**Kick-off: mobile wall and ceiling spraying robot**

Fit-out contractors can't find enough painters. They want a wheeled robot that sprays paint and thin putty on the walls and ceilings of unfinished flats while one operator masks, cuts in skirtings and refills. We plan 100 machines a year.

**Site**
- Ceilings are up to 3.0 m high, and the gun stands 300 mm off the surface.
- The machine passes a clear doorway of 900 x 2,000 mm without being taken apart.
- With a full tank it weighs at most 750 kg, for the site hoist.
- It climbs ramps of 1 in 12 and sills of 10 mm, and moves between rooms at 0.4 m/s.
- It works along a wall in strips and stays square to it. There is no room to shunt.

**Work**
- It carries at least 45 litres of paint, at 1.5 kg per litre.
- Spraying pressure is 200 bar.
- The tool face follows ISO 9409-1-50-4-M6. It carries 6 kg besides the spray head and its hose, which take another 4 kg.
- It runs four hours on its own 48 V supply at an average of 1.8 kW.

**Environment and safety**
- Dust and overspray are everywhere: IP 54.
- People share the room. ISO 3691-4 applies to the moving base, and ISO 13854 to gaps that could crush a head.

**Cost**
- Works cost is at most 45,000 euros.
- Tooling is at most 20,000 euros in all, recovered on the first year's machines.

We are a builder of special machines with our own machining, bending, joining, cutting and assembly. Outside suppliers offer moulding, all common kinds of casting, forging, extrusion, printing, spinning, coating, electronics and standard drive parts.

---

**How high, and from what**

A 3.0 m ceiling with the gun 300 mm off puts the nozzle at 2.70 m. The head points up and stands about 250 mm above the last elbow-like joint, so that joint must reach 2.45 m. The folded machine must pass under 2.0 m.

My first thought is a long arm on a fixed shelf. With its shoulder at 1,050 mm, low enough to fold, its two links must add up to 1,400 mm. I take 10 kg at the flange: 6 kg of tool and 4 kg of head and hose. Stretched out level, the load puts 98 N x 1.61 m = 158 N m on its shoulder, and I estimate 170 N m more for the arm itself. That is the whole 330 N m peak of the largest joint I want to carry, with nothing left to move it.

A lift under a shorter arm wins. Links of 580 and 530 mm on a stroke of 650 mm raise the shoulder from 1,050 to 1,700 mm. At the 3.0 m ceiling the last joint is 750 mm above the shoulder, which leaves √(1,110² − 750²) = 818 mm of sideways reach. The base can stand still for a whole patch.

**A base that stays square to the wall**

Two driven wheels with castors would have to turn the machine for every strip, and its diagonal is about 1.2 m. Mecanum rollers move sideways but pick up grit and wet paint. I choose four driven and steered wheels.

Full weight is about 630 kg, or 1,550 N a wheel.
- **Ramp:** 515 N of slope and about 125 N of rolling drag need 16 N m a wheel. I rate each at 35 N m.
- **Sill:** a 200 mm wheel on a 10 mm edge has a lever of 44 mm, so it needs 68 N m. The peak is 100 N m.
- **Belt:** 100 N m on a 44-tooth 8M pulley pulls 1,785 N, and the carbon-cord belt allows 1,790 N. The drives must hold that limit.

Each fork hangs on a crossed roller ring. The ring sits in a turned housing, because a welded deck would warp its seat. Sprung suspension would add links and dampers at every corner. To serve the works cost I rely on solid elastic tyres, which give about 3 mm. That is a real weakness on rough screed. A loaded trial must show that all four wheels keep their grip there; if not, the forks need springs.

**The lift beside the electrics**

Battery and wheels lie low, the paint tank fills a low front compartment, and a tall cabinet holds lift and electrics side by side. The slot is therefore 128 mm off the middle. The 70 kg battery lies between the axles. With the arm stretched sideways the tipping moment is at most 265 N m. The base resists with roughly 500 kg x 9.81 x 0.235 m = 1,150 N m if its weight is central. Even 100 mm off centre, 660 N m would be left.

A belt hoist would be cheaper, but a torn belt drops the arm. I use a 25 x 10 ball screw. Its 2.4 N m servo gives 2π x 2.4 x 0.9 / 0.01 = 1,360 N for about 640 N of arm, shelf and carriage. The motor still drives through a belt, so a second brake sits on the screw itself. Its 4 N m hold 2,500 N.

The stretched arm puts about 400 N m on the carriage. Four blocks, 199 mm apart in height, take about 1,000 N each, which is little for 25 mm rails, whose blocks are rated above 25,000 N. The tower is two welded 60 x 60 x 6 tubes. Without counting ribs and bed it lets the gun sink about 3 mm, harmless at 300 mm from the wall.

A head could be caught between shelf and tank lid. A switch covers the range where the shelf is less than 360 mm over the lid: 300 for the head and 60 to stop. Below that the lift creeps at 10 mm/s while a button is held. More than half the stroke is therefore for parking and slow work only. Where the creep begins, the face plate's lower edge is only 197 mm over the hood. It runs flush in the slot, but if a head can still be caught under it, the switch must trip higher; that has to be settled before release.

**One joint in three sizes**

All six joints share one layout: strain wave gear, frameless motor, spring brake, two encoders and a hollow axis for power and data. The paint hose is 10 mm thick and the smallest cable tube has an 8 mm bore, so hose and gun lead run outside in a conduit.

- **Shoulder:** 98 N at 1.32 m is 130 N m. I estimate 135 N m more for the arm itself. The joint gives 178 N m rated and 330 peak.
- **Elbow:** 98 N at 0.74 m is 73 N m. I estimate 45 N m more for forearm and wrist, so about 118 N m against 87 rated and 150 peak.
- **Wrist:** 98 N at up to 0.24 m, counting the offset between its joints, is 24 N m, plus a little for the wrist's own parts, against 31 rated.

Shoulder and elbow can't hold the full load stretched out level for long. Larger gears would add weight to everything below, so the controller has to limit the time in that pose.

**What 100 a year and 20,000 euros of tooling allow**

Dies for the five housing shapes would use up the tooling money. Sand casting in A356 needs only patterns, and the fits are milled afterwards. The seven joint caps are printed in PA12 without a mould. Links are turned from 6061 tube. Flanges and motor housings are turned as well, so bores that must run true with each other can share a chucking.

Covers are DC01, 1.5 and 2 mm thick, laser-cut and bent. Moulded or thermoformed shells would need large tools. Our brake bends 1,250 mm at most, so each cabinet end wall is two sheets with a ground weld. Paint tank, drip tray and filter tray are stainless 304, because water-based paint stands in them.

I buy motors, gears, bearings, rails, screw, belts, battery, pump, filters, gun, scanners and controls.

**Paint and cables**

Paint runs from the tank through a valve, strainer, pump, filter and dump valve to the gun. The dump valve opens without current, so any stop releases the pressure. A hanging loop takes hose and cables to the carriage, and a stainless pipe carries the paint past the ball screw. With an 8 mm outside and 5 mm bore, the pump's 25 MPa stresses its inner face to 25 x (4² + 2.5²) / (4² − 2.5²) = 57 MPa, against a yield strength of about 200 MPa for 304.

A bulkhead, foam seals and a gasketed door close the electrics off from the wet side.

**Building and servicing it**

The welded chassis gets its wheel modules first, then tower and lift, pump and tank, and the electrical plate. The finished cabinet and compartment are lowered over all this. Battery, skirts and shelf follow, then the arm from the foot outward. The caps go on last, once the bus is connected. In service the battery slides out through a side hatch, the pump is behind lift-off panels, and the filter bowls drop out behind their own hatch.

**Check against the brief**

- **3.0 m rooms:** met. The nozzle reaches 3.06 m pointing up. On walls the gun runs level to about 2.9 m and tilts for the last strip.
- **Doorway:** met, at 790 mm over the door's key and 1,798 mm over the antennas. The folded elbow is at 1,688 mm, which leaves about 310 mm for the conduit's loop over it.
- **750 kg:** estimated at 550 dry plus 80 of paint; to be weighed.
- **Ramp:** met on torque. **Sill:** to be tested.
- **0.4 m/s:** partly met. It does 0.5 m/s, but only in the open and with the rear or far side leading. Front first it is held to 0.1 m/s, because the front scanner sees only standing people. The same limit holds close to walls, so also in doorways; the buyer must say whether that is fast enough there.
- **Square to the wall:** partly met. No scanner covers the door side, so the base may not move that way. With the wall ahead of it, it works along it in one direction only. A third scanner, low in the front corner on the door side, has to watch that side before the drives may allow it. It adds to the works cost, and its room beside the wheel has to be worked out.
- **45 litres:** met, 53 when brimful.
- **200 bar:** met by the pump's 250 bar rating; the line is to be tested.
- **Thin putty:** not shown. The 0.48 mm tip and 60-mesh filter suit paint; tip, filters and pressure loss for putty have to be worked out from its data sheet.
- **6 kg and tool face:** 6 kg is met within peak torque, not continuously at full stretch. The flange follows the standard. The head's centring ring and locating pin sit in the head's own plate, because in the flange they would ask every other tool for an open centre and a pin hole like the head's. The sensor cable's bush is 8 mm long and ends at the floor of the centring recess, where one of 16 mm would stand 4 mm proud of the face. So the standard face is free once the head and that cable are off.
- **Four hours on 48 V:** met on paper. 48 V x 173 Ah / 1.8 kW = 4.6 h. Four hours take 87% of a new battery's charge, so it must be replaced once it holds less.
- **IP 54:** missed for the whole machine. Arm and electrics compartment are built for it and must be tested. The wet bay and lift slot are open to the air, the bellows have no guides, and neither the fans nor the vent holes facing the arm have louvres. Both must be added, clear of the arm and of the carriage's bracket for the hanging loop, and every electrical part outside the sealed compartment must carry IP 54 itself, which may make the pump dearer.
- **ISO 3691-4 and ISO 13854:** provided for by scanners, contact edges, safe drive limits and the creep zone; to be tested.
- **100 a year:** every process suits it.
- **Works cost and tooling:** not costed; both sums have to be drawn up before release. Sand casting, printing, bent sheet, the shared joint layout and unsprung wheels serve them.

The model that follows still lacks the third scanner and the full dust protection. The machine shouldn't be released before both are in.

design.py (build123d, millimetres) builds the pieces and their assembly, and ends with product, the parts list, where each made piece names the folder of its shop programs. Its other words: bodies: what moves as one, the first standing still; joins: how the copies of a body hold; joints: a tree, each at 0 in the pose drawn; stops: copies that meet at the end of a range; couples: gears, screws, belts and cables; rolls: how it runs on the floor; cables: drawn only; order: each copy with the way it comes from, and how far; show: about six seconds of the product at work; along: threaded on before the wire is fixed; slings: cloth or cord fast to two bodies; yearly: how many are made in a year; spec: the ratings, loads, sizes and flows of such a product; drives: what moves each axis; tools: tool points with their payload. Part 1 of 6:

FILE: design.py
"""Mobile wall and ceiling spraying robot: four steered wheels, a lift, a six-axis arm and an airless gun."""

import math
from collections import defaultdict
from dataclasses import dataclass

from build123d import *


# Body. The front is -x, the door side -y.
FRONT_X, SPLIT_X, REAR_X, HALF = -467, -120, 475, 370
SKIRT_Z, BAND_Z, DECK_Z, HOOD_Z, TOP_Z = 55, 300, 330, 850, 1780
EDGE_R, SKIN, DOOR_T, GAP = 20, 1.5, 2, 2
EDGE_BREAK, BEND_RELIEF = 0.3, 0.5  # on the covers' cut edges; how far a raised panel's corners are cut past its bends
HOOD_BACK_X, HOOD_LIP, CABINET_LIP = SPLIT_X - 1, 26, 35
BAY_X0, BAY_X1 = SPLIT_X + CABINET_LIP, REAR_X - CABINET_LIP
HOOD_X0, HOOD_X1 = FRONT_X + HOOD_LIP, HOOD_BACK_X - HOOD_LIP
ROOF_Z, DOOR_Z, HATCH_Z = 1691, 858, 538
WALL_SEAM_Z = 600  # the brake bends 1,250 at most, so each end wall of the cabinet is two sheets, welded and ground flush
SLOT_Y, SLOT_W, SLOT_Z0, SLOT_Z1 = 128, 220, 660, 1697
VENT_Y, VENT_Z, VENT_D, VENT_ROWS, VENT_PITCH = -182, 1070, 8, 17, (30, 25)
STRIP_Z, STRIP_L, STRIP_H, STRIP_T = 1737, 490, 15, 4
ANTENNAS = [(-50, -318), (370, -318)]
SKIRT_T, NOSE_X, NOSE_R, BATTERY_HATCH, SILL_Z, LINTEL_Z = 2, -482, 25, 150, 97, 292
BAND_SCREW_Z, BAND_SCREW_Y, FRONT_BAND_X, REAR_BAND_X = 309, 100, (-436, -162), (165, 440)
SONAR_Z, SONAR_X, SONAR_PITCH, SONAR_SCREWS = 215, 424, 24, 62
EDGE_Z, EDGE_L, EDGE_DEPTH, EDGE_SCREWS, EDGE_LEAD_Y = 67, 640, 35, (-280, 0, 280), 20
UPPER_PANEL, UPPER_PANEL_Z = (684, 273, 13, 54), 688.5  # across the bevels, along them, rise, bevel
LOWER_PANEL, LOWER_PANEL_Z = (208, 576, 28, 25), 436
SIDE_PANEL, SIDE_PANEL_Z, SIDE_GAP = (450, 519, 12, 24), 598, 5  # the gap along its upper edge airs the pump
LAMP_Y0, LAMP_Y1, LAMP_Z0, LAMP_Z1 = 289, 346, 332, 550
STOP_X, STOP_Z, STOP_D = -295, 708, 58
REAR_STOP = (290, 1344)
SCREEN_X, SCREEN_Z, SCREEN_CUT = 186, 1479, (174, 130)
BUTTON_Z, BUTTON_X, BUTTON_HOLE = 1344, (74, 123, 163, 204, 250), 22.3  # IEC 60947-5-1 mounting holes
BUTTON_PLATE, STOP_DISC_D = (270, 64, 1), 60
DOOR_LATCH, HATCH_LATCH, BATTERY_LATCH, LATCH_CUT = (380, 1272), (-183, 431), (109, 193), (22, 80)
HINGE_GAP, HINGE_AXIS, DOOR_PROUD, JAMB_LAP, SEAL_T = 5, (3, 8), 2.5, 12, 3
V_SEAL_W, V_SEAL_WALL, V_SEAL_H = 10, 0.8, 2.3  # the control door's seal, folded; it is 6 high when free
DOOR_Y, JAMB_Y = -HALF - DOOR_PROUD, DOOR_PROUD + SKIN
LID_X0, LID_X1, LID_Y, LID_W = -420, -172, 60, 400
FAN_Y, FAN_Z, FAN_PITCH, FAN_T = -190, (1100, 1480), 105, 28
TAB_Y, TAB_HOLE, TAB_T = 326, 85, 6
SCAN_X, SCAN_Z, SLIT_H = -423.5, 546, 14
SCANNER_W, SCANNER_TOP, SCANNER_H, SCANNER_LEAD = 80, 86, 66, (28, 25)  # a compact PL d scanner: width, height, scan plane, and where its leads leave its side
REAR_SCAN, REAR_SLIT, REAR_NOTCH, HANGER = (444, 339, 150), (200, 60), (410, 305), (5, 40)  # the second scanner stands in the rear far corner
SERVICE_SCREWS = [(x, z) for x in (BAY_X0 + 14, BAY_X1 - 14) for z in (890, 1275, 1660)]

# Chassis and wheel modules
DECK_T, RIM, CROSS, CROSS_X = 8, 30, 40, 172
TUBE_WALL, M5_WALL, M6_WALL = 3, 5, 6  # a tapped wall is as thick as its screw
UNDER_Z, RIM_Y = DECK_Z - DECK_T, HALF - SKIN - SKIRT_T
RIM_X0, RIM_X1 = -450, 456
WHEEL_X, WHEEL_Y, WHEEL_D, WHEEL_W, AXLE_D = 300, 235, 200, 50, 20
CORNERS = {"front left": (-WHEEL_X, -WHEEL_Y), "front right": (-WHEEL_X, WHEEL_Y), "rear left": (WHEEL_X, -WHEEL_Y), "rear right": (WHEEL_X, WHEEL_Y)}
FORK_T, FORK_Y, FORK_Z, FORK_HALF = 8, 62, 270, 60
FLANGE_UNIT_HOLES, FLANGE_UNIT_T = 90, 11  # UCFL204
DRIVE_CENTRES, STEER_CENTRES = 137, 180  # belts 8M-544 and 8M-720 with carbon cords: at most 1,790 N and 1,350 N of pull
DRIVE_TEETH, STEER_TEETH, BELT_PITCH, BELT_W = (22, 44), (22, 64), 8, 21
AXLE_Z, PULLEY_Y, PULLEY_W, TYRE_T = WHEEL_D / 2, 76, 24, 32  # the elastic tread gives about 3 under its load, and is the only suspension
PULLEY_HUB_D, PULLEY_HUB_Y = 36, (71, 111)
GUARD_Y, GUARD_Z, GUARD_SCREW_Z = 102, 266, (125, 190)
AXLE_KEYS = [(0, 40), (90, 36)]  # middle, length; DIN 6885 6 x 6
RING_H, RING_OUTER_PCD, RING_INNER_PCD, RING_Z = 15, 105, 65, UNDER_Z - 15  # a crossed roller ring of the RU85 size
RING_D, RING_SEAT, RING_FLANGE_D, RING_FLANGE_PCD, RING_BOSS_D = 120, 12, 174, 156, 134  # each ring sits in a turned housing, so the welded deck can't warp it
RING_TOP_Z, RING_RELIEF_D, RING_TOP_T, PIVOT_GROMMET = DECK_Z + 2, 93, 4, 20
STEER_Y, STEER_FACE_Z, STEER_PULLEY_Z, BRACKET_T = WHEEL_Y - STEER_CENTRES, 272, 281.5, 4
STEER_BRACKET_HOLES = [(x, STEER_Y + y) for x in (-72, 72) for y in (-24, 24)]
DRIVE_TAKE_UP, STEER_TAKE_UP, LIFT_TAKE_UP = 5, 8, 2  # how far each motor slides to tension its belt
GEAR_MOTOR_PCD, GEAR_MOTOR_PILOT, GEAR_MOTOR_SHAFT, GEAR_MOTOR_SHAFT_L = 70, 50, 16, 35  # 60 mm servo flange
BATTERY, BATTERY_Z, TRAY_T = (270, 650, 185), 99, 3
BATTERY_RECESS, BATTERY_SOCKETS, CHARGE_SOCKET = 42, [(-80, 118), (-40, 118)], (60, 130)
BATTERY_SCREWS = [(x, y) for x in (-100, 100) for y in (-260, 260)]
STEP_X, STEP_Y, STEP_LIP_Y, SILL_SCREWS = 170, -285, -340, [(x, -353) for x in (-130, 130)]  # the channel behind the skirt, under the battery's way out

# Tower and lift
UPRIGHT, UPRIGHT_Y, TOWER_FOOT_T, TIE_Z = 60, 80, 12, (900, 1420)
TOWER_BOLTS = [(-42, -80), (-42, 80), (120, -30), (120, 30)]
BED_X, BED_T, BED_Z0, BED_Z1, CHANNEL_W, CHANNEL_DEPTH = -49, 30, 655, 1700, 110, 16
TOWER_X = BED_X + BED_T
BED_SCREWS = [(y, z) for y in (-97, 97) for z in (700, 870, 1040, 1210, 1570, 1670)]
END_SCREWS = [(BED_X + BED_T / 2, y) for y in (-90, -64, 64, 90)]
END_DOWELS, DOWEL, DOWEL_L = [(BED_X + BED_T / 2, y) for y in (-77, 77)], 5, 16
DIAMOND_SHANK, DIAMOND_PLAY, DIAMOND_LAND = 8, 0.04, 1.5
RAIL_W, DATUM_H, LEAD_IN = 23, 3, 0.5  # the left rail lies against a shoulder, and the carriage aligns the right one
RAIL_Y, RAIL_Z, RAIL_L, RAIL_PITCH, BLOCK_H, BLOCK_HOLES = 75, 668, 1020, 60, 40, 35  # HGR25 rails, HGH25 blocks
RAIL_HOLES = [RAIL_PITCH / 2 + k * RAIL_PITCH for k in range(RAIL_L // RAIL_PITCH)]
SCREW_X, SCREW_LEAD, LIFT_CENTRES, LIFT_MOTOR_PCD, LIFT_SHAFT_L = -62, 10, 100, 90, 40  # belt 350-5M, 80 mm servo flange
LOW_PLATE_T, TOP_PLATE_T, TOP_LIP, BUFFER_X, BUFFER_Y, BUFFER_H, BUFFER_D = 20, 15, 1.5, -83, 41, 50, 20
STOP_BAR, STOP_BAR_Y = (12, 100, 20), (-20, 20)
SUPPORT_FLANGE, SUPPORT_BOSS, SUPPORT_RECESS = 22, 30, 10  # FK20
NUT_Z, NUT_BLOCK_H, NUT_BLOCK_Y, NUT_PCD, SUPPORT_PCD = 1345, 40, 36, 51, 70
NUT_BLOCK_SCREWS = [(y, z) for y in (-28, 28) for z in (10, 30)]
SWITCH_Y, SWITCH_HOLES, SWITCH_BODY = 47.5, (8, 21), (-6, 28)  # from the sensing spot, which the flag passes at 1.5
FLAG_X, FLAG_Z, FLAG_T, FLAG_SCREWS = (-70, -35), (1200, 1555), 3, [(4, 10), (4, 30)]
HEAD_ROOM, LIFT_STOP, OVERRUN = 300, 60, 20  # ISO 13854's gap for a head; the lift's stop from full speed; from an end switch to its buffers
BRAKE_D, BRAKE_L, BRAKE_PCD, BRAKE_SHAFT, BRAKE_KEY = 84, 38, 72, 15, 20  # 4 N m on the screw itself hold 2,500 N, whatever the belt does
BRAKE_POSTS, BRAKE_POST_L, BRAKE_PLATE_T = [(x, y) for x in (-100, -32) for y in (-50, 50)], 45, 8
STAY_Z, STAY_T, STAY_W = (1620, 1650), 4, 40  # the stay ties the cabinet's top to the tower, with the slot centred on the shelf
BELLOWS_X, BELLOWS_W = SPLIT_X + 6, 228
LOWER_PLEATS, UPPER_PLEATS = (36, 15), (23, 20)  # number and depth: each cover spans 700 at under 80 % of its flat length, and closes to under 50
LOOP_X, LOOP_Z = (-85, 28), (1310, 1190)  # the hanging cable loop: its moving and its fixed end
LOOP_Y, LOOP_STAGGER = (263, 275, 287), (0, 24, 3)  # arm cable, gun lead, paint hose
LOOP_T, LOOP_REACH, LOOP_HOLE, LOOP_DEPTH = 4, 65, 16.4, 280
UNION_L, PIPE_D, PIPE_WALL, PIPE_R = (18, 25), 8, 1.5, 16
PIPE_SEAT, PIPE_NUT = 7, (9, 17)  # ISO 8434-1 S8: the pipe's depth in a union; thread and length of its nut
PORT_D, PORT_T, PORT_PCD, PORT_BOSS, PORT_SOCKET, PORT_THREAD = 44, 14, 34, (20, 28), 6, (14, 1.5, 14)  # ISO 9974-1 M14x1.5; its boss passes the cabinet's wall as that is lowered
PAINT_BORE, HOSE_UNION, HOSE_ELBOW = PIPE_D - 2 * PIPE_WALL, 23, (49, 24)  # from the port's face: the union's end; the elbow's corner, and the height of its outlet

# Carriage and shelf
PLATE_Z0, PLATE_Z1, PLATE_W, PLATE_T, CARRIAGE_T, CARRIAGE_SINK = 1240, 1535, 208, 10, 20, 7
CARRIAGE_X = BED_X - BLOCK_H - CARRIAGE_T
PLATE_X = CARRIAGE_X - PLATE_T
PLATE_BOLTS = [(y, z) for y in (-45, 45) for z in (1267, 1510)]
BLOCK_Z = (PLATE_Z0 + 50, PLATE_Z1 - 46)
HOSE_HOLE, HOSE_HOLE_D, LEAD_HOLE, LEAD_HOLE_D, CABLE_HOLE, CABLE_HOLE_D = (-29, 1440), 22, (28, 1432), 10, (64, 1437), 20
ARM_CABLE_D, ARM_CABLE_Z, CLIP_EAR = 9, 1379, 9
CABLE_CLIP = (100, ARM_CABLE_Z)
CLIP_SCREWS = [(CABLE_CLIP[0], CABLE_CLIP[1] - ARM_CABLE_D / 2 - CLIP_EAR)]
SHELF_Z, SHELF_T, ARM_X, GUSSET_L, GUSSET_T = 1417, 12, -286, 118, 6
GUSSET_HOLE, GUSSET_HOLE_D = (-14, 14), 8
LIFT_RANGE = [BED_Z0 + BUFFER_H - PLATE_Z0, BED_Z1 - BUFFER_H - PLATE_Z1]
CREEP_AT = HOOD_Z + DOOR_PROUD + HEAD_ROOM + LIFT_STOP - SHELF_Z + SHELF_T  # from here to the lower buffers the flag covers the middle switch
SWITCH_Z = (FLAG_Z[0] + LIFT_RANGE[0] + OVERRUN, FLAG_Z[0] + CREEP_AT, FLAG_Z[1] + LIFT_RANGE[1] - OVERRUN)
SWITCH_SCREWS = [(SWITCH_Y, z + v) for z in SWITCH_Z for v in SWITCH_HOLES]

# Wet bay and electrics
TANK_X0, TANK_X1, TANK_Y0, TANK_Y1, TANK_Z0, TANK_Z1 = -380, -127, -190, 305, 385, 820
NECK_X, NECK_D, NECK_H = -272, 180, 12  # an arm with a brush goes in
OUTLET, DRAIN, LEVEL_AT, SPOUT_Z, SPOUT_L = (-215, -60), (-362, -165), (-215, 80), TANK_Z0 - 28, 34
PIPE_THREAD, PIPE_PITCH, VALVE_L = 26.4, 25.4 / 14, 56  # ISO 228 G3/4
TANK_FOOT_Y, TANK_SCREW_X = (-110, 140), (-368, -215)
TANK_SCREWS = [(x, y) for x in TANK_SCREW_X for y in TANK_FOOT_Y]
MOUNT_H, MOUNTS = 25, [(x, y) for x in (20, 210) for y in (-270, -80)]
PUMP_Y, PUMP_MOTOR_Z, PUMP_PORT_Z = -175, 310, (55, 170)
FILTER_Y, FILTER_X, FILTER_Z, FILTER_T, FILTER_FOOT = -195, (-216, -294, -372), 560, 6, [(-205, -230), (-150, -230)]  # each bowl drops 60 and comes out through the hatch
BOWL_Y, TOP_PORT_Y = 34, (48, 18)  # from a unit's foot
CATCH_X0, CATCH_X1, CATCH_Y, CATCH_Z, CATCH_SCREWS = -325, -180, -280, 372, [(-222, 402), (-192, 402)]  # the tray under the bowls
RETURN_HOLE, RETURN_HOLE_D, RETURN_RISE, CAP_KNOB = (-360, -168), 10, 12, 16.5  # the latched lid keeps the cap on by its knob
EARTH_SCREW, STRAP_Z = (-50, -150), 130
TRAY_X0, TRAY_X1, TRAY_Y0, TRAY_Y1, TRAY_H = -30, 380, -296, -54, 25
POST, POST_X, POST_Y, POST_Z, PANEL_T, BULKHEAD_T = 40, (-70, 405), -45, 1700, 6, 2
PANEL_SCREW_Z, BULKHEAD_Z, BULKHEAD_Y, BULKHEAD_SCREW_Z = (910, 1290, 1670), 836, -300, 860
FOAM, FOAM_GAP, SILL_Y = 4, 3, -290  # plate, bulkhead and sill shut the electrics off from the wet bay and the lift's slot
PANEL_X0, PANEL_X1, PANEL_Z0, PANEL_Z1 = SPLIT_X + SKIN + FOAM_GAP, REAR_X - SKIN - FOAM_GAP, BULKHEAD_Z + 36, TOP_Z - SKIN - FOAM_GAP
RISER_X, RISER_Y, RISER = (-54, 390), -235, (52, 80)
PASS_WINDOWS = [(-296, -20, DECK_Z + 8, 710), (256, 296, DECK_Z + 8, DECK_Z + 48)]
PLATE_SLOTS, PLATE_SLOT = [(150, 1213), (270, 1468)], (110, 26)
SCANNER_FOOT = [(-445, -52), (-445, 52)]
UNITS = {  # width, height, depth, and the middle of each on the electrical plate
    "Computer": (200, 150, 70, [(60, 1570)]),
    "Safety controller": (90, 110, 100, [(220, 1570)]),
    "Network switch": (40, 110, 90, [(295, 1570)]),
    "Converter": (56, 125, 110, [(352, 1570)]),
    "Arm controller": (250, 190, 130, [(85, 1335)]),
    "Pump drive": (120, 190, 120, [(300, 1335)]),
    "Wheel drive": (55, 140, 120, [(x, 1115) for x in (-10, 65, 140, 215)]),
    "Lift drive": (65, 140, 130, [(320, 1115)]),
    "Fuse": (36, 70, 45, [(-34, 955)]),
    "Isolator": (66, 70, 80, [(50, 955)]),
    "Contactor": (56, 70, 70, [(130, 955), (205, 955)]),
    "Terminal block": (120, 70, 50, [(315, 955)]),
}

# Arm
FOOT_D, FOOT_TOP_D, FOOT_H, FOOT_PCD, FOOT_PIN, FOOT_PIN_ANGLE = 182, 146, 56, 162, 6, 33
FOOT_SEAT, FOOT_SCALLOP, FOOT_PIN_RECESS = 10, 14.5, 10
UPPER_ARM, UPPER_ARM_D, UPPER_ARM_BORE = 580, 92, 78
FOREARM, FOREARM_D, FOREARM_BORE = 530, 76, 60
POSE = (208, 11, 67, 69, 84, 10)  # J1 from +x, J2 from upright, the bends of J3 and J4, J5, J6
SEAM, CAP_WALL, RING_SCREWS = 0.8, 2.5, 8
SPIGOT_H, COLLAR_H, CABLE_TUBE_WALL, GUIDE_L, BRAKE_HUB_Z, SOCKET_LEDGE = 2, 3, 1.5, 4, 0.5, 6
SLIP, BOND, TIGHT = 0.05, 0.02, 0.02  # on the radius: play of a spigot and of a seat that takes retaining compound, interference of a pressed hub
CONDUIT_D, HOLDER_RISE, HOLDER_W, BAND_W = 28, 24, 22, 9
UPPER_HOLDERS, FOREARM_HOLDERS = [(132, -52), (372, -52)], [(228, -58), (394, -4)]  # along the link, and round it
TOOL_H, TOOL_PCD, TOOL_PILOT = 20, 50, 31.5  # ISO 9409-1-50-4-M6

# Spray head: z along the gun, x up the box
HEAD_T, HEAD_TAIL, BOX_T, BOX_W, BOX_TOP, BOX_FLOOR, BOX_HEEL, BOX_KNEE, BOX_FRONT = 8, -222, 3, 90, 140, -68, -38, 85, 126
GUN_X, GUN_D, CLAMP_H, EYE_X, EYE_Z, EYE_T = 103, 40, 30, -205, 62, 15
CLAMP_SCREWS, BOX_POSTS, SENSOR_Z = [(GUN_X + 24, 24), (GUN_X - 28, 24)], [(50, -28), (-20, 28)], 92


@dataclass(frozen=True)
class Socket:
    """A bore that takes a spigot, and the ring of countersunk screws through its wall."""

    outer: float
    d: float
    depth: float
    screw: int
    length: int
    used: range = range(RING_SCREWS)


@dataclass(frozen=True)
class Size:
    """One size of arm joint."""

    name: str
    ratio: int
    barrel: float
    wall: float
    cap_h: float
    gear: float
    gear_l: float
    spline: float
    spline_t: float
    wave: float
    fixed_pcd: float
    out_pcd: float
    screw: int
    fixed_screw_l: int
    out_screw_l: int
    seal_w: float
    socket: Socket
    bearing: tuple
    shaft_bore: float
    tube: float
    stator: float
    stack: float
    rotor: float
    drum: float
    can: float
    can_flange: float
    brake: float
    brake_l: float
    lead: float
    lead_hole: tuple
    inner_seal: tuple
    board: tuple
    cap_angles: range = range(0, 360, 90)

    spline_z = property(lambda s: s.seal_w + 1)
    race_z = property(lambda s: s.spline_z + s.spline_t)
    hub_z = property(lambda s: (s.spline_z + 2, s.race_z + 8))
    can_z = property(lambda s: s.spline_z + s.gear_l)
    bearing_z = property(lambda s: s.can_z + 1.5)
    seat_z = property(lambda s: s.can_z + s.can_flange)
    wall_z = property(lambda s: s.bearing_z + s.bearing[2])
    stator_z = property(lambda s: s.wall_z + 3)
    plate_z = property(lambda s: s.stator_z + s.stack + 2)
    brake_z = property(lambda s: s.plate_z + s.bearing[2] + 1.5)
    encoder_z = property(lambda s: s.brake_z + s.brake_l + 1.5)
    reader_z = property(lambda s: s.encoder_z + 6.5)
    board_z = property(lambda s: s.reader_z + 6.6)
    head_z = property(lambda s: s.race_z + 2 * s.screw + (s.screw < 5) * (5 - s.screw) - s.out_screw_l)
    can_pcd = property(lambda s: (s.can + s.stator) / 2)
    brake_pcd = property(lambda s: s.brake - 7)
    cap_pcd = property(lambda s: s.barrel - 2 * s.wall - 5)
    cap_screws = property(lambda s: circle_of(s.cap_pcd, len(s.cap_angles), s.cap_angles[0]))
    web_z = property(lambda s: -7)
    pocket_z = property(lambda s: s.spline_z - s.inner_seal[1])
    spigot = property(lambda s: s.out_pcd - 1.8 * s.screw)
    tube_end = property(lambda s: s.tube - 1)
    collar = property(lambda s: s.bearing[0] + 2.6)
    groove = property(lambda s: (CIRCLIP[s.bearing[0]][0], s.hub_z[0] - CIRCLIP[s.bearing[0]][1] - 0.1, s.hub_z[0]))


@dataclass(frozen=True)
class Housing:
    """A cast T: a barrel along z and a branch along x that ends in a socket."""

    size: Size
    length: float
    branch_z: float
    branch_x: float
    socket: Socket
    blend: float


LARGE_BOARD, SMALL_BOARD = (90, 81, 16), (65, 57, 11)  # outside, screw circle, middle hole
BOARD_SPREAD, SUPPLY_TERMINAL, MOTOR_TERMINALS = {LARGE_BOARD: 1.38, SMALL_BOARD: 1}, (22, 4.5), [(x, -36.4) for x in (-10.7, 0, 10.7)]
WRIST_TERMINAL = (0, 27.5)  # behind the large board's 15 A fuse
LARGE = Size("Large", ratio=120, barrel=150, wall=5, cap_h=13, gear=142, gear_l=42, spline=110, spline_t=14, wave=82, fixed_pcd=132, out_pcd=100, screw=5, fixed_screw_l=45, out_screw_l=30,
             seal_w=7, socket=Socket(140, 125, 16, 5, 16), bearing=(25, 37, 7), shaft_bore=19, tube=17, stator=94, stack=44, rotor=58, drum=40, can=106, can_flange=8, brake=72, brake_l=22, lead=4.5,
             lead_hole=(41, 7), inner_seal=(32, 4), board=LARGE_BOARD, cap_angles=range(30, 360, 60))
MEDIUM = Size("Medium", ratio=100, barrel=116, wall=4, cap_h=14, gear=110, gear_l=34, spline=85, spline_t=10, wave=62, fixed_pcd=102, out_pcd=77, screw=4, fixed_screw_l=40, out_screw_l=25,
              seal_w=6, socket=Socket(116, 95, 14, 5, 20, range(1, RING_SCREWS - 1)), bearing=(20, 32, 7), shaft_bore=15.5, tube=14, stator=76, stack=30, rotor=46, drum=32, can=88, can_flange=8, brake=64, brake_l=20, lead=4,
              lead_hole=(34.5, 5), inner_seal=(26, 4), board=LARGE_BOARD)
SMALL = Size("Small", ratio=100, barrel=88, wall=4, cap_h=13, gear=80, gear_l=27, spline=60, spline_t=7, wave=43, fixed_pcd=74, out_pcd=54, screw=3, fixed_screw_l=30, out_screw_l=20,
             seal_w=5, socket=Socket(82, 70, 12, 4, 12), bearing=(17, 26, 5), shaft_bore=12.5, tube=11, stator=52, stack=22, rotor=31, drum=23, can=62, can_flange=6, brake=48, brake_l=16, lead=3,
             lead_hole=(25, 7), inner_seal=(23, 3), board=SMALL_BOARD)
FOOT_SOCKET, UPPER_SOCKET, FOREARM_SOCKET = Socket(FOOT_TOP_D, 125, 16, 5, 20), Socket(104, 88, 20, 5, 16), Socket(82, 70, 18, 4, 12)
BASE = Housing(LARGE, 188, 112, 92, LARGE.socket, 4)
SHOULDER = Housing(LARGE, 170, 98, 97, UPPER_SOCKET, 12)
ELBOW = Housing(MEDIUM, 142, 84, 79, UPPER_SOCKET, 10)
KNEE = Housing(MEDIUM, 97, 48, 76, FOREARM_SOCKET, 10)
WRIST = Housing(SMALL, 115, 70, 55, SMALL.socket, 3)
UPPER_TUBE_L = UPPER_ARM - SHOULDER.branch_x - ELBOW.branch_x
FOREARM_TUBE_L = FOREARM - KNEE.branch_x - WRIST.branch_x

PITCH = {3: 0.5, 4: 0.7, 5: 0.8, 6: 1, 8: 1.25, 10: 1.5, 12: 1.75}  # ISO 261 coarse
CLEAR = {3: 3.4, 4: 4.5, 5: 5.5, 6: 6.6, 8: 9, 10: 11, 12: 13.5}  # ISO 273 medium
LOOSE_M5 = 6.6  # for screws in long bent sheets
KEYWAY = {15: (5, 2, 2.3), 16: (5, 2, 2.3), 19: (6, 2.5, 2.8), 20: (6, 2.5, 2.8)}  # DIN 6885 by shaft: width, rise of the key, depth in the hub
CIRCLIP = {17: (16.2, 1, 2.3), 20: (19, 1.2, 2.6), 25: (23.9, 1.2, 3)}  # DIN 471 by shaft: groove, thickness, width
CAP_HEAD = {3: 5.5, 4: 7, 5: 8.5, 6: 10, 8: 13, 10: 16, 12: 18}
BUTTON_HEAD = {3: 5.7, 4: 7.6, 5: 9.5, 6: 10.5, 8: 14}
KEY = {3: 2.5, 4: 3, 5: 4, 6: 5, 8: 6, 10: 8, 12: 10}
CUT = Mode.SUBTRACT

# Work planes whose (u, v, height) are (y, z, x), (x, z, -y) and (x, y, z)
ACROSS, SIDEWAYS, FLAT = Plane.YZ, Plane.XZ, Plane.XY


# Features that many pieces share


def circle_of(pcd, count, start=0):
    return [(pcd / 2 * math.cos(a), pcd / 2 * math.sin(a)) for a in (math.radians(start + 360 * k / count) for k in range(count))]


def grid_of(width, height, x=0, y=0):
    return [(x + u * width / 2, y + v * height / 2) for u in (-1, 1) for v in (-1, 1)]


def shifted(points, du=0, dv=0):
    return [(u + du, v + dv) for u, v in points]


def block(x0, x1, y0, y1, z0, z1, mode=Mode.ADD):
    with Locations(((x0 + x1) / 2, (y0 + y1) / 2, (z0 + z1) / 2)):
        Box(abs(x1 - x0), abs(y1 - y0), abs(z1 - z0), mode=mode)


def boss(d, low, high, points=((0, 0),), plane=FLAT, mode=Mode.ADD):
    with Locations(*[plane.location * Pos(u, v, (low + high) / 2) for u, v in points]):
        Cylinder(d / 2, abs(high - low), mode=mode)


def bore(d, low, high, points=((0, 0),), plane=FLAT):
    boss(d, low, high, points, plane, CUT)


def tap(d, mouth, depth, points=((0, 0),), plane=FLAT):
    """A blind thread from the height of its mouth (depth is signed), with its core hole two pitches deeper."""
    bore(d, mouth, mouth + depth, points, plane)
    bore(round(d - PITCH[d] + 0.01, 1), mouth, mouth + depth + math.copysign(2 * PITCH[d], depth), points, plane)


def countersink(screw, thickness, plane):
    """A through hole for ISO 10642, from the plane's origin along its normal."""
    head, clear = 1.12 * screw, CLEAR[screw] / 2
    turn([(0, 0), (head, 0), (clear, head - clear), (clear, thickness), (0, thickness)], CUT, plane)


def lead_in(d, mouth, way, at):
    """The chamfer at the mouth of an upright bore, which runs from there along way."""
    turn([(0, mouth), (d / 2 + LEAD_IN, mouth), (d / 2, mouth + way * LEAD_IN), (0, mouth + way * LEAD_IN)], CUT, Plane((*at, 0)))


def outline(points, radius=0):
    with BuildSketch() as sketch:
        Polygon(*points, align=None)
        if radius:
            fillet(sketch.vertices(), radius)
    return sketch.sketch


def panel(u0, u1, v0, v1, radius=0):
    return outline([(u0, v0), (u1, v0), (u1, v1), (u0, v1)], radius)


def slots(length, width, points, angle=0):
    with BuildSketch() as sketch:
        with Locations(*points):
            SlotOverall(length, width, rotation=angle)
    return sketch.sketch


def hexagon(flats):
    with BuildSketch() as sketch:
        RegularPolygon(flats / 2, 6, major_radius=False)
    return sketch.sketch


def pad(sketch, low, high, plane=FLAT, mode=Mode.ADD):
    extrude(plane.offset(min(low, high)) * sketch, abs(high - low), dir=plane.z_dir, mode=mode)


def turn(profile, mode=Mode.ADD, plane=FLAT):
    """Revolves (radius, height) points about the plane's normal."""
    revolve(plane.location * (Plane.XZ * outline(profile)), Axis(plane.origin, plane.z_dir), mode=mode)


def folded(points, t, r):
    """The section of a bent sheet: one face follows the points, the metal lies to their left, r is the inside radius."""
    line = [Vector(p) for p in points]
    lefts = [Vector(-(b - a).Y, (b - a).X).normalized() for a, b in zip(line, line[1:])]
    mitres = [lefts[0], *((a + b) / (1 + a.dot(b)) for a, b in zip(lefts, lefts[1:])), lefts[-1]]
    other = [p + m * t for p, m in zip(line, mitres)]
    with BuildSketch() as sketch:
        Polygon(*line, *reversed(other), align=None)
        for k in range(1, len(line) - 1):
            outer, inner = (line[k], other[k]) if lefts[k - 1].cross(lefts[k]).Z > 0 else (other[k], line[k])
            fillet(sketch.vertices().sort_by_distance(outer)[0], r + t)
            fillet(sketch.vertices().sort_by_distance(inner)[0], r)
    return sketch.sketch


def deburred(sheet, t=SKIN, seams=()):
    """Breaks a sheet's cut edges on both faces, but for screw holes and the edges that lie in the planes of its weld seams."""
    def stays_square(edge):
        welded = any(all(abs(plane.to_local_coords(edge @ u).Z) < 0.01 for u in (0, 0.5, 1)) for plane in seams)
        return welded or abs(edge.length - t) < 0.01 or (edge.is_closed and round(2 * edge.radius, 1) < VENT_D)

    with BuildPart() as part:
        add(sheet)
        normals = defaultdict(list)
        for face in part.faces():
            for edge in face.edges():
                normals[edge].append(face.normal_at(edge @ 0.5))
        chamfer([edge for edge, pair in normals.items() if pair[0].dot(pair[-1]) < 0.5 and not stays_square(edge)], EDGE_BREAK)
    return part.part


def radial_planes(z, count=RING_SCREWS):
    """Planes round the z axis at that height, each looking outward."""
    return [Plane((0, 0, z), (0, 0, 1), (u, v, 0)) for u, v in circle_of(2, count, 180 / count)]


def socket_screws(socket):
    """Where the heads of a socket's screws lie; the socket's mouth is at z = 0 and looks along +z."""
    return [radial_planes(-socket.depth / 2)[k].offset(socket.outer / 2 - 0.3).location for k in socket.used]


def cut_socket(socket, mouth):
    r, clear, head = socket.d / 2, CLEAR[socket.screw] / 2, 1.12 * socket.screw
    turn([(0, -socket.depth), (r, -socket.depth), (r, -0.5), (r + 0.5, 0), (0, 0)], CUT, Plane(mouth))
    for place in socket_screws(socket):
        turn([(0, r - socket.outer / 2 - 1), (clear, r - socket.outer / 2 - 1), (clear, clear - head), (head + 2, 2), (0, 2)], CUT, Plane(mouth * place))


def box_tube(side, length, wall=TUBE_WALL):
    with BuildPart() as part:
        pad(panel(-side / 2, side / 2, -side / 2, side / 2, wall + 1), 0, length)
        pad(panel(wall - side / 2, side / 2 - wall, wall - side / 2, side / 2 - wall, 1), 0, length, mode=CUT)
    return part.part


# Standard parts


def make_cap_screw(d, length):
    with BuildPart() as part:
        turn([(0, -length), (0.4 * d, -length), (d / 2, 0.1 * d - length), (d / 2, 0), (CAP_HEAD[d] / 2, 0), (CAP_HEAD[d] / 2, d), (0, d)])
        pad(hexagon(KEY[d]), 0.45 * d, d, mode=CUT)
    return part.part


def make_button_screw(d, length):
    r = BUTTON_HEAD[d] / 2
    with BuildPart() as part:
        turn([(0, -length), (0.4 * d, -length), (d / 2, 0.1 * d - length), (d / 2, 0), (r, 0), (r * 0.9, 0.22 * d), (0.42 * d, 0.55 * d), (0, 0.55 * d)])
        pad(hexagon(0.62 * d), 0.2 * d, d, mode=CUT)
    return part.part


def make_countersunk_screw(d, length):
    with BuildPart() as part:
        turn([(0, -length), (0.4 * d, -length), (d / 2, 0.1 * d - length), (d / 2, -0.62 * d), (1.12 * d, 0), (0, 0)])
        pad(hexagon(0.62 * d), -0.44 * d, 0, mode=CUT)
    return part.part


def make_nut(d, flats, height):
    with BuildPart() as part:
        pad(hexagon(flats), 0, height)
        bore(d, 0, height)
    return part.part


def make_insert_nut(d, flats, height, overall):
    with BuildPart() as part:
        pad(hexagon(flats), 0, height)
        boss(0.88 * flats, height, overall)
        bore(d, 0, overall)
    return part.part


def make_ring(inside, outside, height):
    with BuildPart() as part:
        boss(outside, 0, height)
        bore(inside, 0, height)
    return part.part


def make_inner_ring(d, outside, width):
    return make_ring(d, d + 0.32 * (outside - d), width)


def make_outer_ring(d, outside, width):
    return make_ring(d + 0.32 * (outside - d) + 0.4, outside, width)


def make_pin(d, length):
    with BuildPart() as part:
        boss(d, 0, length)
        chamfer(part.edges().filter_by(GeomType.CIRCLE), 0.4)
    return part.part


def make_diamond_pin(d, length):
    """Its head bears only toward x, on two narrow lands; their play lets the hole lie 0.06 off along y. The plate traps the thicker shank."""
    r, land, shank = d / 2 - DIAMOND_PLAY / 2, DIAMOND_LAND / 2, (DIAMOND_SHANK + TIGHT) / 2
    with BuildPart() as part:
        turn([(0, length / 2), (r, length / 2), (r, length - 0.4), (r - 0.4, length), (0, length)])
        for side in (-1, 1):
            pad(outline([(0, side * 2 * land), (r, side * land), (r, side * d), (-r, side * d), (-r, side * land)]), length / 2, length, mode=CUT)
        turn([(0, 0), (shank - 0.4, 0), (shank, 0.4), (shank, length / 2), (0, length / 2)])
    return part.part


def make_standoff(length, stud, d=3, flats=5):
    with BuildPart() as part:
        pad(hexagon(flats), 0, length)
        boss(d, -stud, 0)
        bore(d, length - min(2 * d, length - 0.5), length)
    return part.part


def make_gland():
    with BuildPart() as part:
        pad(hexagon(19), 0, 4)
        turn([(0, -10), (8, -10), (8, 6), (10, 6), (10, 19), (7.5, 24), (0, 24)])
        bore(10, -10, 24)
    return part.part


def make_weld_stud(length):
    with BuildPart() as part:
        boss(6.5, 0, 1)
        boss(5, 0, length)
    return part.part


def make_grommet(hole, wall, inside):
    a, b = inside / 2, hole / 2
    with BuildPart() as part:
        turn([(a, 1.5), (b + 2, 1.5), (b + 2, 0), (b, 0), (b, -wall), (b + 1, -wall), (b - 0.5, -wall - 2), (a, -wall - 2)])
    return part.part


BUSH_HOLE, BUSH_L = 14, 8


def make_cable_bush(cable, d, length=BUSH_L):  # drawn free: its hole squeezes it
    return make_ring(cable, d, length)


def make_key(length, width=6):
    with BuildPart() as part:
        pad(slots(length, width, [(0, 0)]), 0, width)
    return part.part


def pulley_d(pitch, teeth):
    return pitch * teeth / math.pi - (1.14 if pitch == 5 else 1.37)


def pulley_teeth(pitch, teeth):
    with BuildSketch() as sketch:
        Circle(pulley_d(pitch, teeth) / 2)
        with PolarLocations(pulley_d(pitch, teeth) / 2 - 0.1 * pitch, teeth):
            Circle(0.31 * pitch, mode=CUT)
    return sketch.sketch


def make_pulley(pitch, teeth, shaft, hub=(0, PULLEY_W)):
    """A flanged pulley that slides onto its shaft and key; its hub may stand out at both ends."""
    d, (key, _, depth) = pulley_d(pitch, teeth), KEYWAY[shaft]
    with BuildPart() as part:
        pad(pulley_teeth(pitch, teeth), 1, PULLEY_W - 1)
        boss(d + 5, 0, 1)
        boss(d + 5, PULLEY_W - 1, PULLEY_W)
        boss(PULLEY_HUB_D, *hub)
        bore(shaft + 2 * BOND, *hub)
        block(0, shaft / 2 + depth, -key / 2, key / 2, *hub, CUT)
        if d > 100:
            bore(22, 0, PULLEY_W, circle_of(70, 6))
    return part.part


def make_belt(pitch, small, large, centres, width):
    """A belt round a pulley at the origin and a larger one on +x."""
    # Its back only: the teeth lie in the pulleys' grooves
    def loop(extra):
        a, b = pulley_d(pitch, small) / 2 + extra, pulley_d(pitch, large) / 2 + extra
        s = (b - a) / centres
        c = math.sqrt(1 - s * s)
        with BuildSketch() as sketch:
            with BuildLine():
                ThreePointArc((-a * s, a * c), (-a, 0), (-a * s, -a * c))
                Line((-a * s, -a * c), (centres - b * s, -b * c))
                ThreePointArc((centres - b * s, -b * c), (centres + b, 0), (centres - b * s, b * c))
                Line((centres - b * s, b * c), (-a * s, a * c))
            make_face()
        return sketch.sketch

    with BuildPart() as part:
        pad(loop(0.35 * pitch), -width / 2, width / 2)
        pad(loop(0), -width / 2, width / 2, mode=CUT)
    return part.part


# Chassis


def tab_places():
    """Each foot tab of the covers: the inner face it is welded to, and the way it points."""
    return [(FRONT_X + SKIN, 1), (HOOD_BACK_X - SKIN, -1), (SPLIT_X + SKIN, 1), (REAR_X - SKIN, -1)]


DECK_CABLE_HOLES, DECK_HOLE = [(-60, -85), (WHEEL_X, 0), (-WHEEL_X, 0)], 44
RING_BOLTS = circle_of(RING_FLANGE_PCD, 4, 45)


def make_deck():
    with BuildPart() as part:
        pad(panel(FRONT_X + 2, REAR_X - 2, 2 - HALF, HALF - 2, EDGE_R - 2), UNDER_Z, DECK_Z)
        bore(RING_BOSS_D + 0.6, UNDER_Z, DECK_Z, CORNERS.values())
        bore(CLEAR[8], UNDER_Z, DECK_Z, [p for x, y in CORNERS.values() for p in shifted(RING_BOLTS, x, y)])
        bore(6, UNDER_Z, DECK_Z, [*((x + u, math.copysign(v, y)) for x, y in CORNERS.values() for u, v in STEER_BRACKET_HOLES), *FILTER_FOOT, *SCANNER_FOOT])
        bore(8, UNDER_Z, DECK_Z, MOUNTS)
        bore(5, UNDER_Z, DECK_Z, [EARTH_SCREW])
        bore(CLEAR[12], UNDER_Z, DECK_Z, shifted(TOWER_BOLTS, 0, SLOT_Y))
        bore(CLEAR[6], UNDER_Z, DECK_Z, [(x + way * TAB_HOLE, y) for x, way in tab_places() for y in (-TAB_Y, TAB_Y)])
        bore(CLEAR[6], UNDER_Z, DECK_Z, TANK_SCREWS)
        bore(DECK_HOLE, UNDER_Z, DECK_Z, DECK_CABLE_HOLES)
    return part.part


def make_side_rim():
    with BuildPart() as part:
        add(box_tube(RIM, RIM_X1 - RIM_X0, M5_WALL))
        bore(5, -RIM / 2, RIM / 2, [(BAND_SCREW_Z - UNDER_Z + RIM / 2, x - RIM_X0) for x in FRONT_BAND_X + REAR_BAND_X], ACROSS)
    return part.part


def make_end_rim():
    with BuildPart() as part:
        add(box_tube(RIM, 2 * (RIM_Y - RIM), M5_WALL))
        bore(5, 0, RIM / 2, [(BAND_SCREW_Z - UNDER_Z + RIM / 2, RIM_Y - RIM + y) for y in (-BAND_SCREW_Y, BAND_SCREW_Y)], ACROSS)
    return part.part


def make_cross_tube():
    return box_tube(CROSS, 2 * (RIM_Y - RIM))


def make_post():
    with BuildPart() as part:
        add(box_tube(POST, POST_Z - DECK_Z, M5_WALL))
        bore(5, 0, POST / 2, [(0, z - DECK_Z) for z in (*PANEL_SCREW_Z, BULKHEAD_SCREW_Z)], SIDEWAYS)
    return part.part


def make_battery_tray():
    x, floor = CROSS_X - CROSS / 2, BATTERY_Z - TRAY_T
    with BuildPart() as part:
        pad(folded([(-x, UNDER_Z - 12), (-x, floor), (x, floor), (x, UNDER_Z - 12)], TRAY_T, 4), -300, 300, SIDEWAYS)
        bore(CLEAR[8], floor, BATTERY_Z, BATTERY_SCREWS)
    return part.part


def make_battery_sill():
    top, y, low = BATTERY_Z - TRAY_T, SKIN + SKIRT_T + 0.5 - HALF, SKIRT_Z + SKIRT_T
    with BuildPart() as part:
        pad(folded([(STEP_Y, top), (y, top), (y, low), (STEP_LIP_Y, low)], TRAY_T, TRAY_T), -STEP_X, STEP_X, ACROSS)
        bore(6.4, low, low + TRAY_T, SILL_SCREWS)
    return part.part


def make_battery():
    w, l, h = BATTERY
    with BuildPart() as part:
        pad(panel(-w / 2, w / 2, -l / 2, l / 2, 8), 0, h)
        block(-60, 60, -l / 2, 35 - l / 2, 20, 72, CUT)
        block(-60, 60, -l / 2, 10 - l / 2, 40, 52)
        block(-110, 110, -l / 2, BATTERY_RECESS - l / 2, 85, h, CUT)
        boss(44, l / 2 - BATTERY_RECESS, l / 2 - 20, [CHARGE_SOCKET], SIDEWAYS)
        bore(8 - 2 * TIGHT, l / 2 - BATTERY_RECESS - 22, l / 2, BATTERY_SOCKETS, SIDEWAYS)
        bore(8, 0, 16, BATTERY_SCREWS)
    return part.part


BATTERY_PLUG = (17, 35)  # where the cable leaves: from the socket's face, and above its axis


def make_battery_plug():
    """A right-angle plug; its pin points to -z and its cable to +y."""
    with BuildPart() as part:
        turn([(0, -20), (3.5, -20), (4, -19), (4, 0), (13, 0), (13, 30), (0, 30)])
        boss(16, -BATTERY_PLUG[1], 0, [(0, BATTERY_PLUG[0])], SIDEWAYS)
    return part.part


# Wheel module; the steering axis is z, the axle lies along y


def make_fork_top():
    with BuildPart() as part:
        pad(panel(-FORK_HALF, FORK_HALF, -FORK_Y - FORK_T - 6, FORK_Y + FORK_T + 6, 6), 0, FORK_T)
        bore(36, 0, FORK_T)
        bore(5, 0, FORK_T, circle_of(RING_INNER_PCD, RING_SCREWS))
    return part.part


CHEEK_BOLTS = shifted(circle_of(FLANGE_UNIT_HOLES, 2), 0, AXLE_Z)


def make_fork_cheek(driven):
    motor_z = AXLE_Z + DRIVE_CENTRES
    with BuildPart() as part:
        if driven:  # it closes the back of the belt guard
            pad(outline([(-FORK_HALF, AXLE_Z), (FORK_HALF, AXLE_Z), (FORK_HALF, FORK_Z), (-FORK_HALF, FORK_Z)]), 0, FORK_T)
            boss(2 * FORK_HALF, 0, FORK_T, [(0, AXLE_Z)])
            for d, middles in ((GEAR_MOTOR_PILOT + 0.3, [(0, 0)]), (6, circle_of(GEAR_MOTOR_PCD, 4, 45))):
                pad(slots(d + DRIVE_TAKE_UP, d, shifted(middles, 0, motor_z - 1), 90), 0, FORK_T, mode=CUT)
            for side in (-1, 1):
                tap(4, side * FORK_HALF, -side * 8, [(z, FORK_T / 2) for z in GUARD_SCREW_Z], ACROSS)
        else:
            pad(outline([(-FORK_HALF, 80), (-45, 65), (45, 65), (FORK_HALF, 80), (FORK_HALF, 130), (52, FORK_Z), (-52, FORK_Z), (-FORK_HALF, 130)]), 0, FORK_T)
            pad(panel(-32, 32, motor_z - 32, FORK_Z + 10, 4), 0, FORK_T, mode=CUT)
        pad(slots(100, 26, [(0, AXLE_Z - 37)], 90), 0, FORK_T, mode=CUT)
        for u, v in CHEEK_BOLTS:
            countersink(10, FORK_T, Plane((u, v, 0 if driven else FORK_T), z_dir=(0, 0, 1 if driven else -1)))
    return part.part


GUARD_SCREWS = [(FORK_Y + FORK_T / 2, z) for z in GUARD_SCREW_Z]
GUARD_SEAMS = [SIDEWAYS.offset(-GUARD_Y)]


def guard_outline(r):
    with BuildSketch() as sketch:
        with Locations((0, AXLE_Z - 1)):
            Circle(r)
        add(panel(-r, r, AXLE_Z - 1, GUARD_Z))
    return sketch.sketch


def make_belt_guard():
    with BuildPart() as part:
        pad(guard_outline(FORK_HALF + SKIN), -GUARD_Y, 2 - FORK_Y, SIDEWAYS)
        pad(guard_outline(FORK_HALF), -GUARD_Y, 2 - FORK_Y, SIDEWAYS, CUT)
        bore(CLEAR[4], -FORK_HALF - SKIN, FORK_HALF + SKIN, GUARD_SCREWS, ACROSS)
    return part.part


def make_guard_side():
    with BuildPart() as part:
        pad(guard_outline(FORK_HALF + SKIN), -GUARD_Y - SKIN, -GUARD_Y, SIDEWAYS)
        bore(PULLEY_HUB_D + 6, -GUARD_Y - SKIN, -GUARD_Y, [(0, AXLE_Z)], SIDEWAYS)
    return part.part


def make_ring_housing():
    """The ring's seat and its H7 pilot are turned in one chucking with the flange's lower face; the closed top keeps spilt paint out."""
    seat, relief, r, rim, low = (RING_D + BOND) / 2, RING_RELIEF_D / 2, RING_BOSS_D / 2, RING_FLANGE_D / 2, UNDER_Z - RING_SEAT
    with BuildPart() as part:
        turn([(seat + LEAD_IN, low), (rim, low), (rim, UNDER_Z), (r, UNDER_Z), (r, RING_TOP_Z - 1), (r - 1, RING_TOP_Z), (PIVOT_GROMMET / 2, RING_TOP_Z), (PIVOT_GROMMET / 2, RING_TOP_Z - RING_TOP_T),
              (relief, RING_TOP_Z - RING_TOP_T), (relief, UNDER_Z), (seat, UNDER_Z), (seat, low + LEAD_IN)])
        bore(CLEAR[5], UNDER_Z, RING_TOP_Z, circle_of(RING_OUTER_PCD, RING_SCREWS))
        bore(8, low, UNDER_Z, RING_BOLTS)
    return part.part


def make_axle():
    r, end = AXLE_D / 2, PULLEY_HUB_Y[1] - 0.5
    with BuildPart() as part:
        turn([(0, -FORK_Y), (r - 1, -FORK_Y), (r, 1 - FORK_Y), (r, end - 1), (r - 1, end), (0, end)])
        for middle, length in AXLE_KEYS:
            pad(slots(length, 6, [(0, middle)], 90), r - 3.5, r, ACROSS, CUT)
        tap(8, end, -16)
    return part.part


def make_wheel_hub():
    rim, w = WHEEL_D / 2 - TYRE_T, WHEEL_W / 2
    with BuildPart() as part:
        turn([(10.01, -28), (22, -28), (24, -7), (rim - 10, -7), (rim - 6, -w), (rim, -w), (rim, w), (rim - 6, w), (rim - 10, 7), (24, 7), (22, 28), (10.01, 28)])
        block(0, AXLE_D / 2 + 2.8, -3, 3, -28, 28, CUT)
        bore(22, -8, 8, circle_of(82, 6))
    return part.part


def make_tyre():
    with BuildPart() as part:
        add(make_ring(WHEEL_D - 2 * TYRE_T, WHEEL_D, WHEEL_W).moved(Pos(0, 0, -WHEEL_W / 2)))
        fillet(part.edges().filter_by(GeomType.CIRCLE).group_by(SortBy.RADIUS)[-1], 6)
    return part.part


def make_flange_unit():
    with BuildPart() as part:
        pad(outline([(-56.5, -9), (0, -31), (56.5, -9), (56.5, 9), (0, 31), (-56.5, 9)], 5), 0, FLANGE_UNIT_T)
        boss(56, 0, 25.5)
        bore(30.4, 0, 25.5)
        bore(12, 0, FLANGE_UNIT_T, circle_of(FLANGE_UNIT_HOLES, 2))
    return part.part


def make_gear_motor(length):
    """A 60 mm servo with a moulded-in lead on its planetary gear; the shaft leaves the face z = 0."""
    with BuildPart() as part:
        pad(panel(-30, 30, -30, 30, 4), -16, 0)
        boss(58, -50, -16)
        pad(panel(-30, 30, -30, 30, 4), -62, -50)
        pad(panel(-30, 30, -30, 30, 9), 24 - length, -62)
        pad(panel(-28, 28, -28, 28, 12), -length, 24 - length)
        boss(GEAR_MOTOR_PILOT, 0, 3)
        bore(GEAR_MOTOR_SHAFT + 0.1, -20, 3)
        bore(5, -12, 0, circle_of(GEAR_MOTOR_PCD, 4, 45))
    return part.part


def make_motor_shaft(d, length):
    key, rise, _ = KEYWAY[d]
    with BuildPart() as part:
        boss(d, -20, length)
        block(0, d / 2 + rise, -key / 2, key / 2, length - 27, length - 2)
    return part.part

def make_slewing_outer():
    with BuildPart() as part:
        turn([(43.2, 0), (RING_D / 2, 0), (RING_D / 2, RING_H), (43.2, RING_H), (43.2, 11), (46.7, 7.5), (43.2, 4)])
        bore(5, 0, RING_H, circle_of(RING_OUTER_PCD, RING_SCREWS))
    return part.part


def make_slewing_inner():
    with BuildPart() as part:
        turn([(27.5, 0), (43, 0), (43, 4), (46.5, 7.5), (43, 11), (43, RING_H), (27.5, RING_H)])
        bore(CLEAR[5], 0, RING_H, circle_of(RING_INNER_PCD, RING_SCREWS))
    return part.part


def make_steering_pulley():
    with BuildPart() as part:
        pad(pulley_teeth(BELT_PITCH, STEER_TEETH[1]), STEER_PULLEY_Z, STEER_PULLEY_Z + PULLEY_W - 1)
        boss(84, FORK_Z + FORK_T, RING_Z)
        boss(55, RING_Z, RING_Z + 3)
        bore(40, FORK_Z, RING_Z + 3)
        bore(CLEAR[5], FORK_Z, RING_Z, circle_of(RING_INNER_PCD, RING_SCREWS))
    return part.part


def make_steering_bracket():
    top = UNDER_Z - BRACKET_T
    with BuildPart() as part:
        pad(folded([(-84, top), (-51, top), (-51, STEER_FACE_Z), (51, STEER_FACE_Z), (51, top), (84, top)], BRACKET_T, 4), -STEER_Y - 38, 38 - STEER_Y, SIDEWAYS)
        pad(slots(CLEAR[6] + STEER_TAKE_UP, CLEAR[6], STEER_BRACKET_HOLES, 90), top, UNDER_Z, mode=CUT)
        bore(GEAR_MOTOR_PILOT + 0.3, STEER_FACE_Z, top, [(0, STEER_Y)])
        bore(CLEAR[5], STEER_FACE_Z, top, shifted(circle_of(GEAR_MOTOR_PCD, 4, 45), 0, STEER_Y))
    return part.part


# Tower and lift; y = 0 is the middle of the slot

FOOT_TOP = DECK_Z + TOWER_FOOT_T


def make_tower_foot():
    with BuildPart() as part:
        pad(panel(-62, 200, -122, 122, 10), DECK_Z, FOOT_TOP)
        bore(CLEAR[12], DECK_Z, FOOT_TOP, TOWER_BOLTS)
    return part.part


def make_upright(side):
    with BuildPart() as part:
        add(box_tube(UPRIGHT, BED_Z1 - FOOT_TOP, M6_WALL))
        bore(6, -UPRIGHT / 2, 0, [(y - side * UPRIGHT_Y, z - FOOT_TOP) for y, z in BED_SCREWS if y * side > 0], ACROSS)
        if side > 0:
            bore(6, 0, UPRIGHT / 2, [(0, z - FOOT_TOP) for z in STAY_Z], ACROSS)
    return part.part


def make_tower_tie():
    return box_tube(UPRIGHT, 2 * UPRIGHT_Y - UPRIGHT)


def make_tower_rib():
    with BuildPart() as part:
        pad(outline([(10, 0), (150, 0), (150, 20), (20, 800), (0, 800), (0, 10)]), -DECK_T / 2, DECK_T / 2, SIDEWAYS)
    return part.part


def make_stay():
    x, top = TOWER_X + UPRIGHT, TOP_Z - SKIN
    with BuildPart() as part:
        pad(folded([(x + 60, top), (x, top), (x, STAY_Z[0] - 20)], STAY_T, STAY_T), -UPRIGHT_Y - STAY_W / 2, STAY_W / 2 - UPRIGHT_Y, SIDEWAYS)
        pad(slots(CLEAR[6] + 10, CLEAR[6], [(UPRIGHT_Y, z) for z in STAY_Z]), x, x + STAY_T, ACROSS, CUT)
    return part.part


def make_lift_bed():
    floor = BED_X + CHANNEL_DEPTH
    with BuildPart() as part:
        block(BED_X, TOWER_X, -SLOT_W / 2, SLOT_W / 2, BED_Z0, BED_Z1)
        block(BED_X, floor, -CHANNEL_W / 2, CHANNEL_W / 2, BED_Z0, BED_Z1, CUT)
        block(BED_X - DATUM_H, BED_X, RAIL_W / 2 - RAIL_Y, -CHANNEL_W / 2, BED_Z0, BED_Z1)
        tap(6, BED_X, 14, [(y, RAIL_Z + z) for y in (-RAIL_Y, RAIL_Y) for z in RAIL_HOLES], ACROSS)
        bore(CLEAR[6], BED_X, TOWER_X, BED_SCREWS, ACROSS)
        bore(11, BED_X, BED_X + 6.5, BED_SCREWS, ACROSS)
        tap(4, floor, 8, SWITCH_SCREWS, ACROSS)
        bore(8, floor, TOWER_X, [(SWITCH_Y - 4, z + 40) for z in SWITCH_Z], ACROSS)
        for end, way in ((BED_Z0, 1), (BED_Z1, -1)):
            tap(6, end, way * 14, END_SCREWS)
            for d, at in zip((DOWEL, DIAMOND_SHANK), END_DOWELS):
                bore(d, end, end + way * (DOWEL_L / 2 + 3), [at])
    return part.part


def make_rail():
    with BuildPart() as part:
        pad(outline([(0, -11.5), (0, 11.5), (-7, 11.5), (-10, 8.5), (-14, 8.5), (-17, 11.5), (-22, 11.5), (-22, -11.5), (-17, -11.5), (-14, -8.5), (-10, -8.5), (-7, -11.5)]), 0, RAIL_L)
        bore(7, -22, 0, [(0, z) for z in RAIL_HOLES], ACROSS)
        bore(11, -22, -13, [(0, z) for z in RAIL_HOLES], ACROSS)
    return part.part


def make_rail_block():
    with BuildPart() as part:
        block(-BLOCK_H, -5.5, -24, 24, -29, 29)
        block(1 - BLOCK_H, -5.5, -23, 23, -42, 42)
        pad(outline([(0, -11.55), (0, 11.55), (-7, 11.55), (-10, 8.55), (-14, 8.55), (-17, 11.55), (-22.05, 11.55), (-22.05, -11.55), (-17, -11.55), (-14, -8.55), (-10, -8.55), (-7, -11.55)]), -42, 42, mode=CUT)
        bore(6, -BLOCK_H, 8 - BLOCK_H, grid_of(BLOCK_HOLES, BLOCK_HOLES), ACROSS)
    return part.part


BUFFERS = [(BUFFER_X, -BUFFER_Y), (BUFFER_X, BUFFER_Y)]
MOTOR_X = SCREW_X + LIFT_CENTRES


def make_low_plate():
    with BuildPart() as part:
        pad(panel(BELLOWS_X, TOWER_X, -BELLOWS_W / 2, BELLOWS_W / 2, 3), -LOW_PLATE_T, 0)
        bore(57 + 2 * SLIP, -LOW_PLATE_T, 0, [(SCREW_X, 0)])
        lead_in(57 + 2 * SLIP, -LOW_PLATE_T, 1, (SCREW_X, 0))
        bore(6, -LOW_PLATE_T, 0, shifted(circle_of(SUPPORT_PCD, 4, 45), SCREW_X) + BUFFERS + BRAKE_POSTS)
        bore(CLEAR[6], -LOW_PLATE_T, 0, END_SCREWS)
        bore(DOWEL, -LOW_PLATE_T, 0, END_DOWELS)
    return part.part


def make_top_plate():
    w = BELLOWS_W / 2
    with BuildPart() as part:
        pad(outline([(BELLOWS_X, -w), (TOWER_X, -w), (TOWER_X, -45), (MOTOR_X + 46, -45), (MOTOR_X + 46, 45), (TOWER_X, 45), (TOWER_X, w), (BELLOWS_X, w)], 6), 0, TOP_PLATE_T)
        bore(42 + BOND, TOP_LIP, TOP_PLATE_T, [(SCREW_X, 0)])  # H7; the upper bearing floats in it, 1.5 over the lip
        bore(38, 0, TOP_LIP, [(SCREW_X, 0)])
        lead_in(42 + BOND, TOP_PLATE_T, -1, (SCREW_X, 0))
        bore(70 + LIFT_TAKE_UP, 0, TOP_PLATE_T, [(MOTOR_X, 0)])
        bore(6 + LIFT_TAKE_UP, 0, TOP_PLATE_T, shifted(circle_of(LIFT_MOTOR_PCD, 4, 45), MOTOR_X))
        bore(6, 0, TOP_PLATE_T, BUFFERS)
        bore(CLEAR[6], 0, TOP_PLATE_T, END_SCREWS)
        bore(DOWEL, 0, TOP_PLATE_T, END_DOWELS)
    return part.part


SUPPORT_Z, TOP_BEARING_Z, LIFT_PULLEY_Z = BED_Z0 - LOW_PLATE_T, BED_Z1 + TOP_PLATE_T - 12, BED_Z1 + TOP_PLATE_T + 2.5
SCREW_END_Z, BRAKE_Z = SUPPORT_Z - SUPPORT_FLANGE - 14, SUPPORT_Z - BRAKE_POST_L - BRAKE_PLATE_T
BRAKE_HUB_L = 25


def make_ball_screw():
    r, tip = BRAKE_SHAFT / 2, BRAKE_Z - BRAKE_HUB_L
    with BuildPart() as part:
        turn([(0, tip), (r - LEAD_IN, tip), (r, tip + LEAD_IN), (r, SCREW_END_Z), (10, SCREW_END_Z), (10, SUPPORT_Z + SUPPORT_BOSS), (12.5, SUPPORT_Z + SUPPORT_BOSS), (12.5, TOP_BEARING_Z), (10, TOP_BEARING_Z),
              (10, LIFT_PULLEY_Z), (9.5, LIFT_PULLEY_Z), (9.5, LIFT_PULLEY_Z + PULLEY_W), (0, LIFT_PULLEY_Z + PULLEY_W)])
        pad(slots(18, 6, [(0, LIFT_PULLEY_Z + PULLEY_W / 2)], 90), 6, 10, ACROSS, CUT)
        pad(slots(BRAKE_KEY, 5, [(0, BRAKE_Z - BRAKE_HUB_L / 2)], 90), r - 3, r, ACROSS, CUT)
    return part.part


def make_brake_plate():
    with BuildPart() as part:
        pad(panel(-109, -23, -59, 59, 6), 0, BRAKE_PLATE_T)
        bore(24, 0, BRAKE_PLATE_T, [(SCREW_X, 0)])
        bore(CLEAR[6], 0, BRAKE_PLATE_T, BRAKE_POSTS)
        bore(4, 0, BRAKE_PLATE_T, shifted(circle_of(BRAKE_PCD, 3, 60), SCREW_X))
    return part.part
